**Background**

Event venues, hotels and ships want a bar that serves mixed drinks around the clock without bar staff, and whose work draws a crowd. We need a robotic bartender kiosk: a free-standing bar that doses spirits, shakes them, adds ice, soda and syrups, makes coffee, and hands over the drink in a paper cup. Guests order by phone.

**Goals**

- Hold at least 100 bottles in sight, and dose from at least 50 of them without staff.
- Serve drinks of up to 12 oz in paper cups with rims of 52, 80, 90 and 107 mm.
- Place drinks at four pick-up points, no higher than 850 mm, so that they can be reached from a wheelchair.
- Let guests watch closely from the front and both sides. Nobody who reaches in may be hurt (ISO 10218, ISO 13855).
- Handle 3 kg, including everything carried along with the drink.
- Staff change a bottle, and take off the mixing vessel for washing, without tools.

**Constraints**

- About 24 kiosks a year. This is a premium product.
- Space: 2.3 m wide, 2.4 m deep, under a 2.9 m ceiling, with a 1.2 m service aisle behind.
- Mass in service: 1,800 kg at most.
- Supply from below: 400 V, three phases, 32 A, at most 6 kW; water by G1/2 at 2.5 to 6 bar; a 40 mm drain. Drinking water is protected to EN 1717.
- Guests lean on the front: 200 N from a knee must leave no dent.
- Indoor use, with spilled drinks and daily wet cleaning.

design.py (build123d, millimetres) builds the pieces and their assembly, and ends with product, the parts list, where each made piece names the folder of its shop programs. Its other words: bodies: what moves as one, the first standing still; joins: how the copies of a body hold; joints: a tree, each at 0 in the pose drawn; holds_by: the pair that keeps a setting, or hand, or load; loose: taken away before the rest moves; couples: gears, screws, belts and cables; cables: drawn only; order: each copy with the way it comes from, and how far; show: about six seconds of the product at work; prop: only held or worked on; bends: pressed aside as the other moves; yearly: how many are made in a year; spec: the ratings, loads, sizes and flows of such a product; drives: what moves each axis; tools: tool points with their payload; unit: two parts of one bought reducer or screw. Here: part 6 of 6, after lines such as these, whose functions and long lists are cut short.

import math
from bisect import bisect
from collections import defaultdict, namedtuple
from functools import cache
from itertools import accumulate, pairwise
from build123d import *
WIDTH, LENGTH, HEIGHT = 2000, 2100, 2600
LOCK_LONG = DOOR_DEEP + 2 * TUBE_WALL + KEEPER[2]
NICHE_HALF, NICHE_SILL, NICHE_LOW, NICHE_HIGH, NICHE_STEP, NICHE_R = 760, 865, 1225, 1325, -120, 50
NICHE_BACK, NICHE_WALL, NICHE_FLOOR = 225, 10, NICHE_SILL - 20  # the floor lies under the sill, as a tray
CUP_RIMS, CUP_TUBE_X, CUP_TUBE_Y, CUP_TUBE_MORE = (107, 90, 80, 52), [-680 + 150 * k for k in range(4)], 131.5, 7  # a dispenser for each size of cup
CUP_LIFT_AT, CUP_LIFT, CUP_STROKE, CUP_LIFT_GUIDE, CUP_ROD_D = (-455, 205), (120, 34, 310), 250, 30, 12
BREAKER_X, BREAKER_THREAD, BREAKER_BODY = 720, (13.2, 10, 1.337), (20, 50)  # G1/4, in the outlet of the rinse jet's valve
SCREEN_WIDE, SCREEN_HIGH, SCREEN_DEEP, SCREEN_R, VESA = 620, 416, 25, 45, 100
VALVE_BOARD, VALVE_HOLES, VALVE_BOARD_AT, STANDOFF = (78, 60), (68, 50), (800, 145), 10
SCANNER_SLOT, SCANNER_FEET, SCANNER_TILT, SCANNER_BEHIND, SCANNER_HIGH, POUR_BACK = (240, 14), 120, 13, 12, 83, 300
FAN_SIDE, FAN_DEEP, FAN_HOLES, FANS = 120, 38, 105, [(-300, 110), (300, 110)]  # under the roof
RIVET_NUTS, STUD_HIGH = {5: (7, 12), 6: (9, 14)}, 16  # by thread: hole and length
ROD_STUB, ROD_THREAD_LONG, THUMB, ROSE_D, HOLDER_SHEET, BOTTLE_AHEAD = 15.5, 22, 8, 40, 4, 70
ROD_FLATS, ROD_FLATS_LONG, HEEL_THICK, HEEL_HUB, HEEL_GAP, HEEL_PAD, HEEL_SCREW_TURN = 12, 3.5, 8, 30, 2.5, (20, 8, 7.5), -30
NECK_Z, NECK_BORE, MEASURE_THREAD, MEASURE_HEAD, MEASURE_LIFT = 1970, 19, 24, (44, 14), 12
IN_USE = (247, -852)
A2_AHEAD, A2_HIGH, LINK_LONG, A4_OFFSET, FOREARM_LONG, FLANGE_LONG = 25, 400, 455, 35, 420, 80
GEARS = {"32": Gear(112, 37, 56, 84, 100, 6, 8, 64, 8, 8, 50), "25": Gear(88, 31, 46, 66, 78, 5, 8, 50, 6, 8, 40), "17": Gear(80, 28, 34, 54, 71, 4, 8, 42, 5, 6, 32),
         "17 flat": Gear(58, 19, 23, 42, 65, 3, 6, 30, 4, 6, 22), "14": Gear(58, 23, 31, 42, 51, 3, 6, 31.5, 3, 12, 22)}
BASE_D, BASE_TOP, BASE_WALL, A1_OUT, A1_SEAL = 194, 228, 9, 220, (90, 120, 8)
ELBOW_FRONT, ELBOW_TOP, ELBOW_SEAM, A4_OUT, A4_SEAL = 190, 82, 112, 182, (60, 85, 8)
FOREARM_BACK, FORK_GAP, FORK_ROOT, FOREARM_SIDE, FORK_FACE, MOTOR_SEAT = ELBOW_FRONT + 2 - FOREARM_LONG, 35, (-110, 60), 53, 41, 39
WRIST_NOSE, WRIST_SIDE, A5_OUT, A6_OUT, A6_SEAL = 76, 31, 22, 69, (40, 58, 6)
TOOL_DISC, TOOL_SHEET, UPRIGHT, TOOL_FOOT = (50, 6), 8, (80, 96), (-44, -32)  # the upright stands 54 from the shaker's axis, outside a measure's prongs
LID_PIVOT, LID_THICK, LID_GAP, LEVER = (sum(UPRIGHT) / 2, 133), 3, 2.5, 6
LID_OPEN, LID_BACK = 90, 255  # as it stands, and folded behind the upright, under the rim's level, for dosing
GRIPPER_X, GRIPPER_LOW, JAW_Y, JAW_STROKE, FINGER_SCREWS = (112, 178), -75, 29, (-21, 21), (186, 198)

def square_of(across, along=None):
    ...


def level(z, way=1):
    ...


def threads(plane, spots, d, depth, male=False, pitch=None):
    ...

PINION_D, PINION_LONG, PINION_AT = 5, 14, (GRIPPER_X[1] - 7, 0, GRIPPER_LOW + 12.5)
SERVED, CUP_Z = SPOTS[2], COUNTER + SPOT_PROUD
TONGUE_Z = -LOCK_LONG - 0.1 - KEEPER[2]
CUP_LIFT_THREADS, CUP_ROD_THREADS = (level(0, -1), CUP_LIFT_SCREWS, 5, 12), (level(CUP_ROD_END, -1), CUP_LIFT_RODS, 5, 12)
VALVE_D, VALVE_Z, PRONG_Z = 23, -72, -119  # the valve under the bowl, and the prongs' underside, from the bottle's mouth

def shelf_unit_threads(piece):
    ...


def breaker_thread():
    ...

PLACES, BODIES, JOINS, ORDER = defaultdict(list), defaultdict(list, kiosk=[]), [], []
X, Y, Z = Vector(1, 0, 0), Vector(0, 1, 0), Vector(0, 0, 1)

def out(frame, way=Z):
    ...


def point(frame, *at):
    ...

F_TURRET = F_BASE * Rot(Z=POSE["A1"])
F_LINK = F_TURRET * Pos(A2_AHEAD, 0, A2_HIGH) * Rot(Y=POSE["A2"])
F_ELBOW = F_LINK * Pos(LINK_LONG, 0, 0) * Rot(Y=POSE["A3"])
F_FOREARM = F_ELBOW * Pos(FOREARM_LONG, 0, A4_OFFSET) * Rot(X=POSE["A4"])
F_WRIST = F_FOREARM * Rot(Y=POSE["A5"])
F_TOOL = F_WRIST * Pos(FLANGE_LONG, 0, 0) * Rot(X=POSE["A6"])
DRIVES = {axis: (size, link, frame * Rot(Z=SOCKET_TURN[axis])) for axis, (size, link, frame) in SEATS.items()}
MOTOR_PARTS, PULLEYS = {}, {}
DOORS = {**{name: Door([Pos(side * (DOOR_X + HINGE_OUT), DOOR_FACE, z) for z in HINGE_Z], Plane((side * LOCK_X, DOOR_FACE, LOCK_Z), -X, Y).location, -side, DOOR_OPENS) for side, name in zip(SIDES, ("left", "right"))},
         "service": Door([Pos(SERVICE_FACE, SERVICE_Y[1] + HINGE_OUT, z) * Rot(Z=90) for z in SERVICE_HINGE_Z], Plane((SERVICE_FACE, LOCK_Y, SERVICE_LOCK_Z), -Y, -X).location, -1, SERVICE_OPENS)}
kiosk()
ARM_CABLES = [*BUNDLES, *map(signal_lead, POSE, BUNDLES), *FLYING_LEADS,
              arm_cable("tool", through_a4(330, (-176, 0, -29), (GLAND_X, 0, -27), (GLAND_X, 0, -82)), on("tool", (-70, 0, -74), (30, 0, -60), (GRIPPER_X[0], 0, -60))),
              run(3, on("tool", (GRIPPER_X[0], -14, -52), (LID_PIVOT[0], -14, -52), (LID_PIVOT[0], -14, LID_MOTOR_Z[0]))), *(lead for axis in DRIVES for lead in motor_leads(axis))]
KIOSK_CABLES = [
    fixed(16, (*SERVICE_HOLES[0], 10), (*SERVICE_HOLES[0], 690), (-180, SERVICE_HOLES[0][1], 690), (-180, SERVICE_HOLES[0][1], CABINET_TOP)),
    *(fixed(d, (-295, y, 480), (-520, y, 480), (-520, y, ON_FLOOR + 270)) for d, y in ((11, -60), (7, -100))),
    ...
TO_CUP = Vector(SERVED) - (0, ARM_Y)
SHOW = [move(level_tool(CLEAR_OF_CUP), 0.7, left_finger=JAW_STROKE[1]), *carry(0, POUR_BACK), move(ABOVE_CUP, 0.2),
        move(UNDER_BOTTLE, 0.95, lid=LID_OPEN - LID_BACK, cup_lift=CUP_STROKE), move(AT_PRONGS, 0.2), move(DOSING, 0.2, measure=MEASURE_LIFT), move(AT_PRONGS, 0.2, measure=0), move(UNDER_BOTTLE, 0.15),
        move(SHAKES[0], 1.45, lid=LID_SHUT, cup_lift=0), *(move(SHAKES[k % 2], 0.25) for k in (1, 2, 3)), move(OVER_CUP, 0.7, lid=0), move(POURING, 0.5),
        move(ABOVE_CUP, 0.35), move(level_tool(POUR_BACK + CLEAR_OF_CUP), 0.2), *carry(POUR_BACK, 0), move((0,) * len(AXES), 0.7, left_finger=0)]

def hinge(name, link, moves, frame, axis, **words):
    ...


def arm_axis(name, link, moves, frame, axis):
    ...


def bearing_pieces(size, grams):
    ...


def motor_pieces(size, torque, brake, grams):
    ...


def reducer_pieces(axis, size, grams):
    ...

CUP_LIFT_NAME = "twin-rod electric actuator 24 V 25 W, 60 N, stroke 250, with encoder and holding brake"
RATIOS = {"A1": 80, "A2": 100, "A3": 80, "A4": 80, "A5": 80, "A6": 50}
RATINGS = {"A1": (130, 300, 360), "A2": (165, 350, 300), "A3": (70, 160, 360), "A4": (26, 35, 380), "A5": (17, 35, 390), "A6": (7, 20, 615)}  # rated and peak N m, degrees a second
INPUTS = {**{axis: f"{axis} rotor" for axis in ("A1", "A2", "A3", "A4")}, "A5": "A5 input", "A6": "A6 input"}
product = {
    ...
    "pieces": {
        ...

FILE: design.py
        "Rivet nut M5": {"bought": "blind rivet nut M5, flush head", "material": "steel DC01", "finish": "zinc steel", "grams": 2, "threads": threads(level(-4), [(0, 0)], 5, RIVET_NUTS[5][1] - 4)},
        "Rivet nut M6": {"bought": "blind rivet nut M6, flush head", "material": "steel DC01", "finish": "zinc steel", "grams": 4, "threads": threads(level(-4), [(0, 0)], 6, RIVET_NUTS[6][1] - 4)},
        "Thumb screw": {"bought": "knurled thumb screw DIN 653 M8x16 A1 with locking patch", "material": "stainless steel 304", "finish": "stainless steel", "grams": 39, "threads": threads(level(0), [(0, 0)], THUMB, 16, male=True)},
        "Heel pad": {"bought": "conical rubber buffer 20 x 7.5 with M5 stud", "material": "rubber EPDM", "finish": "black rubber", "grams": 4, "threads": threads(level(HEEL_THICK), [(0, 0)], 5, HEEL_THICK, male=True)},
        "Fan": {"bought": "axial fan 120 x 38, 24 V 5 W", "material": "PBT-GF30 V0", "finish": "black plastic", "grams": 290, "threads": threads(level(0), square_of(FAN_HOLES), 5, FAN_DEEP)},
        "Earth stud": {"bought": "weld-on earthing stud M6 with flange, nuts and contact washers", "material": "mild steel S235", "finish": "zinc steel", "grams": 12},
        "Cylinder stand": {"bought": "weld-on stand for a 140 mm gas cylinder", "material": "mild steel S235", "finish": "#3a2a1e paint", "grams": 870},
        "Counter joint": {"bought": "food-grade elastic hybrid sealant", "material": "rubber", "finish": "black rubber", "grams": 12},
        "Hatch joint": {"bought": "food-grade elastic hybrid sealant, grey", "material": "rubber", "finish": "#6f6a62 plastic", "grams": 18},
        "Weld nut M12": {"bought": "weld nut DIN 929 M12", "material": "mild steel S235", "finish": "#3a2a1e paint", "grams": 14, "threads": threads(level(10), [(0, 0)], 12, 10)},
        "Levelling foot": {"bought": "levelling foot 80 mm, M12", "material": "stainless steel 304", "finish": "stainless steel", "grams": 330, "threads": threads(level(70), [(0, 0)], 12, 46, male=True)},
        "Hinge pin": {"bought": "weld-on lift-off hinge 14 mm, pin half", "material": "mild steel S235", "finish": "#3a2a1e paint", "grams": 75},
        "Left hinge eye": {"bought": "weld-on lift-off hinge 14 mm, left eye half", "material": "mild steel S235", "finish": "#3a2a1e paint", "grams": 70},
        "Right hinge eye": {"bought": "weld-on lift-off hinge 14 mm, right eye half", "material": "mild steel S235", "finish": "#3a2a1e paint", "grams": 70},
        "Lock": {"bought": "cam lock M22 x 30 with key cylinder", "material": "zinc", "finish": "chrome", "grams": 45, "threads": threads(level(0), [(0, 0)], 22, LOCK_LONG, male=True, pitch=1.5)},
        "Lock plug": {"bought": "cam lock M22 x 30 with key cylinder", "material": "brass C360", "finish": "chrome", "grams": 35, "threads": threads(level(TONGUE_Z + 0.2, -1), [(0, 0)], 5, 13.8)},
        "Lock nut": {"bought": "lock nut M22x1.5, flat", "material": "steel DC01", "finish": "zinc steel", "grams": 9, "threads": threads(level(5), [(0, 0)], 22, 5, pitch=1.5)},
        "Lock tongue": {"bought": "straight tongue 38 mm for a cam lock with 8 mm square", "material": "steel DC01", "finish": "zinc steel", "grams": 17},
        "Lock screw": {"bought": "hexagon screw M5x10 with captive lock washer", "material": "bolt steel 23MnB4", "finish": "zinc steel", "grams": 4, "threads": threads(level(0), [(0, 0)], 5, 10, male=True)},
        "Door catch": {"bought": "magnetic door catch 60 N, self-adhesive", "material": "ABS", "finish": "black plastic", "grams": 45},
        "Door switch": {"bought": "transponder safety switch 24 V, two channels, for wiring in series, on within 10 mm and off beyond 18 mm", "material": "PBT-GF30", "finish": "yellow plastic", "grams": 60},
        "Door transponder": {"bought": "coded passive transponder for a guard door, for mounting on steel", "material": "PBT-GF30", "finish": "yellow plastic", "grams": 15},
        "Safety scanner": {"bought": "safety laser scanner 24 V 4 W, 30 mm resolution, with tilting bracket", "material": "aluminium A380", "finish": "yellow paint", "grams": 670},
        "Safety radar": {"bought": "safety radar sensor 24 V 3 W, 60 GHz, 100 x 30 degrees, 5 m, with restart prevention", "material": "PA6", "finish": "yellow plastic", "grams": 300},
        "Stop button": {"bought": "emergency stop button 22 mm, two contacts", "material": "PA6", "finish": "red plastic", "grams": 60, "threads": threads(level(0), [(0, 0)], 22, 12, male=True, pitch=1.5)},
        "Reset button": {"bought": "lit push button 22 mm 24 V, blue, one contact", "material": "PA6", "finish": "blue plastic", "grams": 40, "threads": threads(level(0), [(0, 0)], 22, 12, male=True, pitch=1.5)},
        "Loading switch": {"bought": "key switch 22 mm, two positively opening contacts, key free only when off", "material": "PA6", "finish": "black plastic", "grams": 70, "threads": threads(level(0), [(0, 0)], 22, 12, male=True, pitch=1.5)},
        "Stop button nut": {"bought": "panel nut M22x1.5", "material": "PA6", "finish": "black plastic", "grams": 3, "threads": threads(level(6), [(0, 0)], 22, 6, pitch=1.5)},
        "Standoff": {"bought": "hexagon spacer M3 x 10, male and female", "material": "brass C360", "finish": "brass", "grams": 2, "threads": threads(level(0), [(0, 0)], 3, 5, male=True) + threads(level(STANDOFF), [(0, 0)], 3, 7)},
        "Screen": {"bought": "LCD screen 27 inch behind black glass, 24 V 40 W", "material": "glass", "finish": "#0c0c0e plastic", "grams": 6500, "threads": threads(level(0, -1), square_of(VESA), 4, 10)},
        "Front LED strip": {"bought": "LED strip 24 V 22 W, orange", "material": "PC", "finish": "white plastic", "grams": 44},
        "Side LED strip": {"bought": "LED strip 24 V 20 W, orange", "material": "PC", "finish": "white plastic", "grams": 40},
        "Wall LED strip": {"bought": "LED strip 24 V 19 W, orange", "material": "PC", "finish": "white plastic", "grams": 38},
        "Niche lamp": {"bought": "LED strip 24 V 12 W, white", "material": "PC", "finish": "white plastic", "grams": 24},
        "Drain": {"bought": "undermount drain 40 mm with waterless trap and appliance spigot", "material": "stainless steel 304", "finish": "stainless steel", "grams": 150},
        "Rinse jet": {"bought": "full-cone spray nozzle 30 degrees, G1/2", "material": "stainless steel 304", "finish": "stainless steel", "grams": 300},
        "Vacuum breaker": {"bought": "vacuum breaker G1/4 for drinking water, EN 1717 DB, with 8 mm push-in fitting", "material": "stainless steel 304", "finish": "stainless steel", "grams": 80,
                           "threads": threads(level(BREAKER_THREAD[1]), [(0, 0)], *BREAKER_THREAD[:2], male=True, pitch=BREAKER_THREAD[2])},
        "Tundish": {"bought": "air-gap tundish 50 mm with three inlets, EN 1717 AA", "material": "ABS", "finish": "white plastic", "grams": 35},
        "Cup lift": {"bought": CUP_LIFT_NAME, "material": "aluminium 6061-T6", "finish": "aluminium", "grams": 1900, "threads": threads(*CUP_LIFT_THREADS)},
        "Cup lift rods": {"bought": CUP_LIFT_NAME, "material": "stainless steel 304", "finish": "stainless steel", "grams": 600, "threads": threads(*CUP_ROD_THREADS)},
        **{f"Cup dispenser {rim}": {"bought": f"cup dispenser tube for rims of {rim} mm, with motorised release ring 24 V 5 W", "material": "stainless steel 304", "finish": "stainless steel", "grams": 13 * rim} for rim in CUP_RIMS},
        "Arm controller": {"bought": "compact robot controller 230 V 2 kW, six servo drives, with safe zones and safely limited speed", "material": "stainless steel 304", "finish": "dark grey paint", "grams": 33000},
        "Switch cabinet": {"bought": "switch cabinet IP54 400 V 32 A with main switch, 300 mA RCD type B, branch breakers and 30 mA RCBOs, contactors, safety controller, computer, router and 24 V 480 W supply", "material": "stainless steel 304", "finish": "light grey paint", "grams": 38000},
        "Chiller": {"bought": "drink chiller with carbonator and its vented check valve, 230 V 600 W", "material": "stainless steel 304", "finish": "stainless steel", "grams": 42000},
        "Syrup pumps": {"bought": "rack of four gas-driven syrup pumps", "material": "stainless steel 304", "finish": "grey plastic", "grams": 5000},
        "Ice maker": {"bought": "water-cooled nugget ice maker with transport tube and drain pump, 230 V 600 W", "material": "stainless steel 304", "finish": "stainless steel", "grams": 52000},
        "Ice dispenser": {"bought": "insulated ice hopper 5 kg with auger, 230 V 60 W", "material": "stainless steel 304", "finish": "stainless steel", "grams": 9000, "threads": threads(*shelf_unit_threads("Ice dispenser"))},
        "Coffee unit": {"bought": "built-in bean-to-cup coffee unit with milk powder mixer, 230 V 2200 W, thermostat and thermal fuse", "material": "stainless steel 304", "finish": "stainless steel", "grams": 22000, "threads": threads(*shelf_unit_threads("Coffee unit"))},
        "Valve manifold": {"bought": "manifold of six solenoid valves 24 V 6 W", "material": "stainless steel 304", "finish": "black plastic", "grams": 2400, "threads": threads(*shelf_unit_threads("Valve manifold")) + threads(*breaker_thread(), pitch=BREAKER_THREAD[2])},
        "Syrup box": {"bought": "syrup bag-in-box 10 l", "material": "card", "finish": "#b99a6b plastic", "grams": 12500, "prop": True},
        "Water filter": {"bought": "water filter cartridge with G1/2 head", "material": "PP", "finish": "white plastic", "grams": 3000},
        "Gas cylinder": {"bought": "CO2 cylinder 3 kg with regulator", "material": "aluminium 6061-T6", "finish": "grey paint", "grams": 8000},
        "Measure": {"bought": "push-up spirit measure 35 ml with cork plug", "material": "PP", "finish": "#3f4a42 plastic", "grams": 140, "threads": threads(level(0), [(0, 0)], MEASURE_THREAD, HOLDER_SHEET, male=True)},
        "Measure in use": {"bought": "push-up spirit measure 35 ml with cork plug", "material": "PP", "finish": "#3f4a42 plastic", "grams": 115, "threads": threads(level(0), [(0, 0)], MEASURE_THREAD, HOLDER_SHEET, male=True)},
        "Measure lever": {"bought": "push-up spirit measure 35 ml with cork plug", "material": "PP", "finish": "#3f4a42 plastic", "grams": 25},
        "Vodka bottle": {"bought": "bottle of vodka, full", "material": "glass", "finish": "#cfd6d2 glass", "grams": 1500, "prop": True},
        "Rum bottle": {"bought": "bottle of rum, full", "material": "glass", "finish": "#c8921e glass", "grams": 1500, "prop": True},
        "Whisky bottle": {"bought": "bottle of whisky, full", "material": "glass", "finish": "#5a4414 glass", "grams": 1500, "prop": True},
        "Bitter bottle": {"bought": "bottle of bitter, full", "material": "glass", "finish": "#b5786e glass", "grams": 1500, "prop": True},
        "Bourbon bottle": {"bought": "bottle of bourbon, full", "material": "glass", "finish": "#5c4026 glass", "grams": 1500, "prop": True},
        "Gin bottle": {"bought": "bottle of gin, full", "material": "glass", "finish": "#7d9db8 glass", "grams": 1500, "prop": True},
        "Black gin bottle": {"bought": "bottle of black gin, full", "material": "glass", "finish": "#2b2a2c glass", "grams": 1500, "prop": True},
        "Tequila bottle": {"bought": "bottle of tequila, full", "material": "glass", "finish": "#c9c2b4 glass", "grams": 1500, "prop": True},
        "Vermouth bottle": {"bought": "bottle of vermouth, full", "material": "glass", "finish": "#7f8a1c glass", "grams": 1500, "prop": True},
        "Wine bottle": {"bought": "bottle of wine, full", "material": "glass", "finish": "#5d7a22 glass", "grams": 1500, "prop": True},
        "Large cup": {"bought": "paper cup with sleeve", "material": "card", "finish": "white plastic", "grams": 22, "prop": True},
        "Small cup": {"bought": "paper espresso cup", "material": "card", "finish": "#b9aeaa plastic", "grams": 3, "prop": True},
        "Cup lid": {"bought": "lid for an espresso cup", "material": "PP", "finish": "#3a302c plastic", "grams": 2, "prop": True},
        "Button screw M5x12": {"bought": "ISO7380 M5x12"},
        "Cap screw M3x6": {"bought": "ISO4762 M3x6"},
        "Cap screw M3x10": {"bought": "ISO4762 M3x10"},
        "Cap screw M3x12": {"bought": "ISO4762 M3x12"},
        "Cap screw M3x16": {"bought": "ISO4762 M3x16"},
        "Cap screw M3x25": {"bought": "ISO4762 M3x25"},
        "Cap screw M3x30": {"bought": "ISO4762 M3x30"},
        "Cap screw M4x12": {"bought": "ISO4762 M4x12"},
        "Cap screw M4x20": {"bought": "ISO4762 M4x20"},
        "Cap screw M4x30": {"bought": "ISO4762 M4x30"},
        "Cap screw M4x45": {"bought": "ISO4762 M4x45"},
        "Cap screw M5x12": {"bought": "ISO4762 M5x12"},
        "Cap screw M5x20": {"bought": "ISO4762 M5x20"},
        "Cap screw M5x30": {"bought": "ISO4762 M5x30"},
        "Cap screw M5x50": {"bought": "ISO4762 M5x50"},
        "Cap screw M6x16": {"bought": "ISO4762 M6x16"},
        "Cap screw M6x60": {"bought": "ISO4762 M6x60"},
        "Cap screw M8x20": {"bought": "ISO4762 M8x20"},
        "Cap screw M8x50": {"bought": "ISO4762 M8x50"},
        "Cap screw M10x35": {"bought": "ISO4762 M10x35"},
        "Cap screw M12x40": {"bought": "ISO4762 M12x40"},
        "Countersunk screw M5x20": {"bought": "ISO10642 M5x20"},
        "Countersunk screw M6x35": {"bought": "ISO10642 M6x35"},
        "Washer M12": {"bought": "ISO7089 M12"},
        "Stainless screw M3x12, thread lock": {"bought": "ISO4762 M3x12 A2", "material": "stainless steel 304", "finish": "stainless steel"},
        "Stainless countersunk screw M3x12, thread lock": {"bought": "ISO10642 M3x12 A2", "material": "stainless steel 304", "finish": "stainless steel"},
        "Stainless screw M3x25, thread lock": {"bought": "ISO4762 M3x25 A2", "material": "stainless steel 304", "finish": "stainless steel"},
        "Stainless screw M4x40, thread lock": {"bought": "ISO4762 M4x40 A2", "material": "stainless steel 304", "finish": "stainless steel"},
        "Stainless screw M5x12, thread lock": {"bought": "ISO4762 M5x12 A2", "material": "stainless steel 304", "finish": "stainless steel"},
        "Tapping screw 2.9x9.5": {"bought": "TAPPING 2.9x9.5"},
        "Wood screw 4x16": {"bought": "WOOD 4x16"},
        **bearing_pieces("688", 4), **bearing_pieces("6800", 5), **bearing_pieces("6804", 18), **bearing_pieces("6805", 22), **bearing_pieces("6806", 24), **bearing_pieces("6811", 83), **bearing_pieces("6814", 134),
        **motor_pieces("750", 2.4, 3.2, (780, 240, 380, 150)), **motor_pieces("400", 1.27, 1.5, (400, 120, 220, 100)), **motor_pieces("150", 0.48, 0.6, (170, 35, 130, 60)), **motor_pieces("100", 0.32, 0.35, (160, 45, 80, 35)),
        **reducer_pieces("A1", "32", 2900), **reducer_pieces("A2", "32", 2900), **reducer_pieces("A3", "25", 1450), **reducer_pieces("A4", "17", 850), **reducer_pieces("A5", "17 flat", 460), **reducer_pieces("A6", "14", 480),
    },
    "bodies": dict(BODIES),
    "joins": JOINS,
    # The arm has its whole range; as its foot is sunk, the counter ends A2 at 31 degrees of the 45, and the controller keeps it off.
    "joints": [
        arm_axis("A1", "kiosk", "turret", F_TURRET * Pos(0, 0, A1_OUT), Z), arm_axis("A2", "turret", "link arm", F_LINK, Y), arm_axis("A3", "link arm", "elbow", F_ELBOW, Y),
        arm_axis("A4", "elbow", "forearm", F_ELBOW * Pos(A4_OUT, 0, A4_OFFSET), X), arm_axis("A5", "forearm", "wrist", F_WRIST, Y), arm_axis("A6", "wrist", "tool", F_WRIST * Pos(A6_OUT, 0, 0), X),
        *(hinge(f"{axis} rotor", link, f"{axis} rotor", frame, Z) for axis, (_, link, frame) in DRIVES.items()),
        hinge("A5 input", "forearm", "A5 input", F_FOREARM * Pos(0, -FORK_FACE, 0), -Y), hinge("A6 input", "wrist", "A6 input", F_WRIST * Pos(A6_OUT - GEARS["14"].long, 0, 0), X),
        hinge("cross shaft", "wrist", "cross shaft", F_WRIST * Pos(0, WRIST_SIDE, 0), Y), hinge("pinion", "tool", "pinion", F_TOOL * Pos(PINION_AT), Z),
        hinge("lid", "tool", "lid", F_TOOL * Pos(LID_PIVOT[0], -TOOL_SHEET, LID_PIVOT[1]), Y, range=[LID_OPEN - LID_BACK, LID_OPEN]),
        *({"name": name, "type": "slide", "on": "tool", "moves": name, "at": point(F_TOOL, GRIPPER_X[1] - 7, side * JAW_Y, GRIPPER_LOW + 7), "axis": out(F_TOOL, side * Y), "range": JAW_STROKE} for name, side in (("left finger", 1), ("right finger", -1))),
        *(hinge(f"{name} door", "kiosk", f"{name} door", door.hinges[0], door.swings * Z, range=[0, door.opens], after={f"{name} lock": 90}, holds_by=[f"Lock tongue-{k}", f"Lock keeper-{k % 3 + 1}"]) for k, (name, door) in enumerate(DOORS.items(), 1)),
        *(hinge(f"{name} lock", f"{name} door", f"{name} lock", door.lock, Z, holds_by=[f"Lock-{k}", f"Lock plug-{k}"]) for k, (name, door) in enumerate(DOORS.items(), 1)),
        {"name": "measure", "type": "slide", "on": "kiosk", "moves": "measure lever", "at": (IN_USE[0], IN_USE[1] - BOTTLE_AHEAD, NECK_Z + VALVE_Z), "axis": Z, "range": [0, MEASURE_LIFT], "holds_by": "load"},
        {"name": "cup lift", "type": "slide", "on": "kiosk", "moves": "cup lift", "at": (*CUP_LIFT_AT, NICHE_LOW + NICHE_WALL + CUP_LIFT_GUIDE), "axis": -Z, "range": [0, CUP_STROKE]},
        {"name": "cup", "type": "slide", "on": "kiosk", "moves": "cup", "at": (*SERVED, CUP_Z), "axis": -TO_CUP.normalized(), "range": [0, POUR_BACK], "loose": True},
    ],
    "bends": [["Lid seal-1", "Shaker-1"]],
    # A6's belt and mitre gears pass through A5, so that A5 turns A6's input too; only "with" says so, and the controller takes it out
    "couples": [
        *({"follows": INPUTS[axis], "drive": axis, "ratio": ratio if axis in ("A2", "A3", "A5") else -ratio, "between": [f"{axis} wave generator-1", f"{axis} reducer output-1"], "unit": True} for axis, ratio in RATIOS.items()),
        {"follows": "cross shaft", "drive": "A6 input", "ratio": -1, "between": ["Mitre gear-1", "Mitre gear-2"]},
        *({"follows": f"{axis} rotor", "drive": drive, "between": PULLEYS[axis], "belt": f"{axis} belt-1"} for axis, drive in (("A5", "A5 input"), ("A6", "cross shaft"))),
        {"follows": "pinion", "drive": "left finger", "ratio": math.degrees(2 / PINION_D), "between": ["Gripper pinion-1", "Left jaw-1"], "unit": True},
        {"follows": "right finger", "drive": "pinion", "ratio": math.radians(PINION_D / 2), "between": ["Right jaw-1", "Gripper pinion-1"], "unit": True},
    ],
    "drives": [
        *({"joint": axis, "by": MOTOR_PARTS[axis][0], "rated": rated, "peak": peak, "speed": speed, "brake": True, **({"with": "A5"} if axis == "A6" else {})} for axis, (rated, peak, speed) in RATINGS.items()),
        {"joint": "lid", "by": ["Lid motor-1", "Lid motor shaft-1"], "rated": 1, "peak": 1.5, "speed": 180, "brake": True},
        {"joint": "left finger", "by": ["Gripper-1", "Left jaw-1"], "rated": 40, "peak": 60, "speed": 50, "brake": True},
        {"joint": "cup lift", "by": ["Cup lift-1", "Cup lift rods-1"], "rated": 60, "peak": 90, "speed": 250, "brake": True},
    ],
    "tools": [{"on": "Tool flange-1", "at": F_TOOL.position, "payload_kg": 3}],
    # Rails: 400 V 32 A, three phases, from the building through main switch and selective 300 mA RCD (type B) to the switch cabinet. From there 230 V, each by its own breaker: arm controller (10 A, hard-wired),
    # and, each behind a 30 mA RCBO, chiller (3 A), ice maker (3 A), ice dispenser (0.3 A) and coffee unit (10 A). Its supply gives 24 V 20 A to electronic breakers, which suit the branches' wires:
    # 4 A for each side's LED strips (3.4 A, through flat twin jumpers of 0.75 mm2), 3 A for the screen, 3 A for the valve board (2 A), and 2 A each for niche lamp, lamp boards, fans, cup dispensers, cup lift (1 A; its encoder's wires lie in its cable), and scanners with radars and door switches.
    # The valve board switches the manifold's valves: four mixers and soda, each to its own spout, and the rinse jet.
    # Earth wires go to a stud on each frame and each rear door; the arm's lies in its cable, and the panels are earthed by their screws on masked seats.
    # The arm controller's six servo drives (320 V; 15 A peak for A1 and A2, 8 A for A3, 4 A for A4 to A6), brake outputs (24 V 2 A) and resolver inputs reach the arm connector by one cable;
    # from there one bundle runs to each motor, with phases and earth to its power socket and brake and resolver to its signal socket, and one with 24 V 1.5 A and signals to gripper and lid motor.
    # Both stop buttons, both loading switches, the two door switches (in series), the three scanners and the two radars go in two channels to the safety controller, which cuts the drives, the cup lift and the valves' 24 V;
    # the stop buttons also drop the contactors of coffee unit and ice dispenser. Each stop button's cable loops on to the reset button and the loading switch under it.
    # After a hand in the front curtain, the arm starts again only when the curtains are clear and both radars have found no movement over the counter, not even breathing, for 4 s.
    # After anything wider than 200 mm in a curtain, a stop button, an open door or a loss of power, it also waits for a reset button. Who climbs up to change bottles turns a loading switch off and keeps its key.
    "cables": ARM_CABLES + KIOSK_CABLES,
    "order": ORDER,
    "show": SHOW,
    "spec": {"size": [WIDTH, LENGTH, HEIGHT], "grams": 1400000, "volts": 400, "watts": 6000},
}
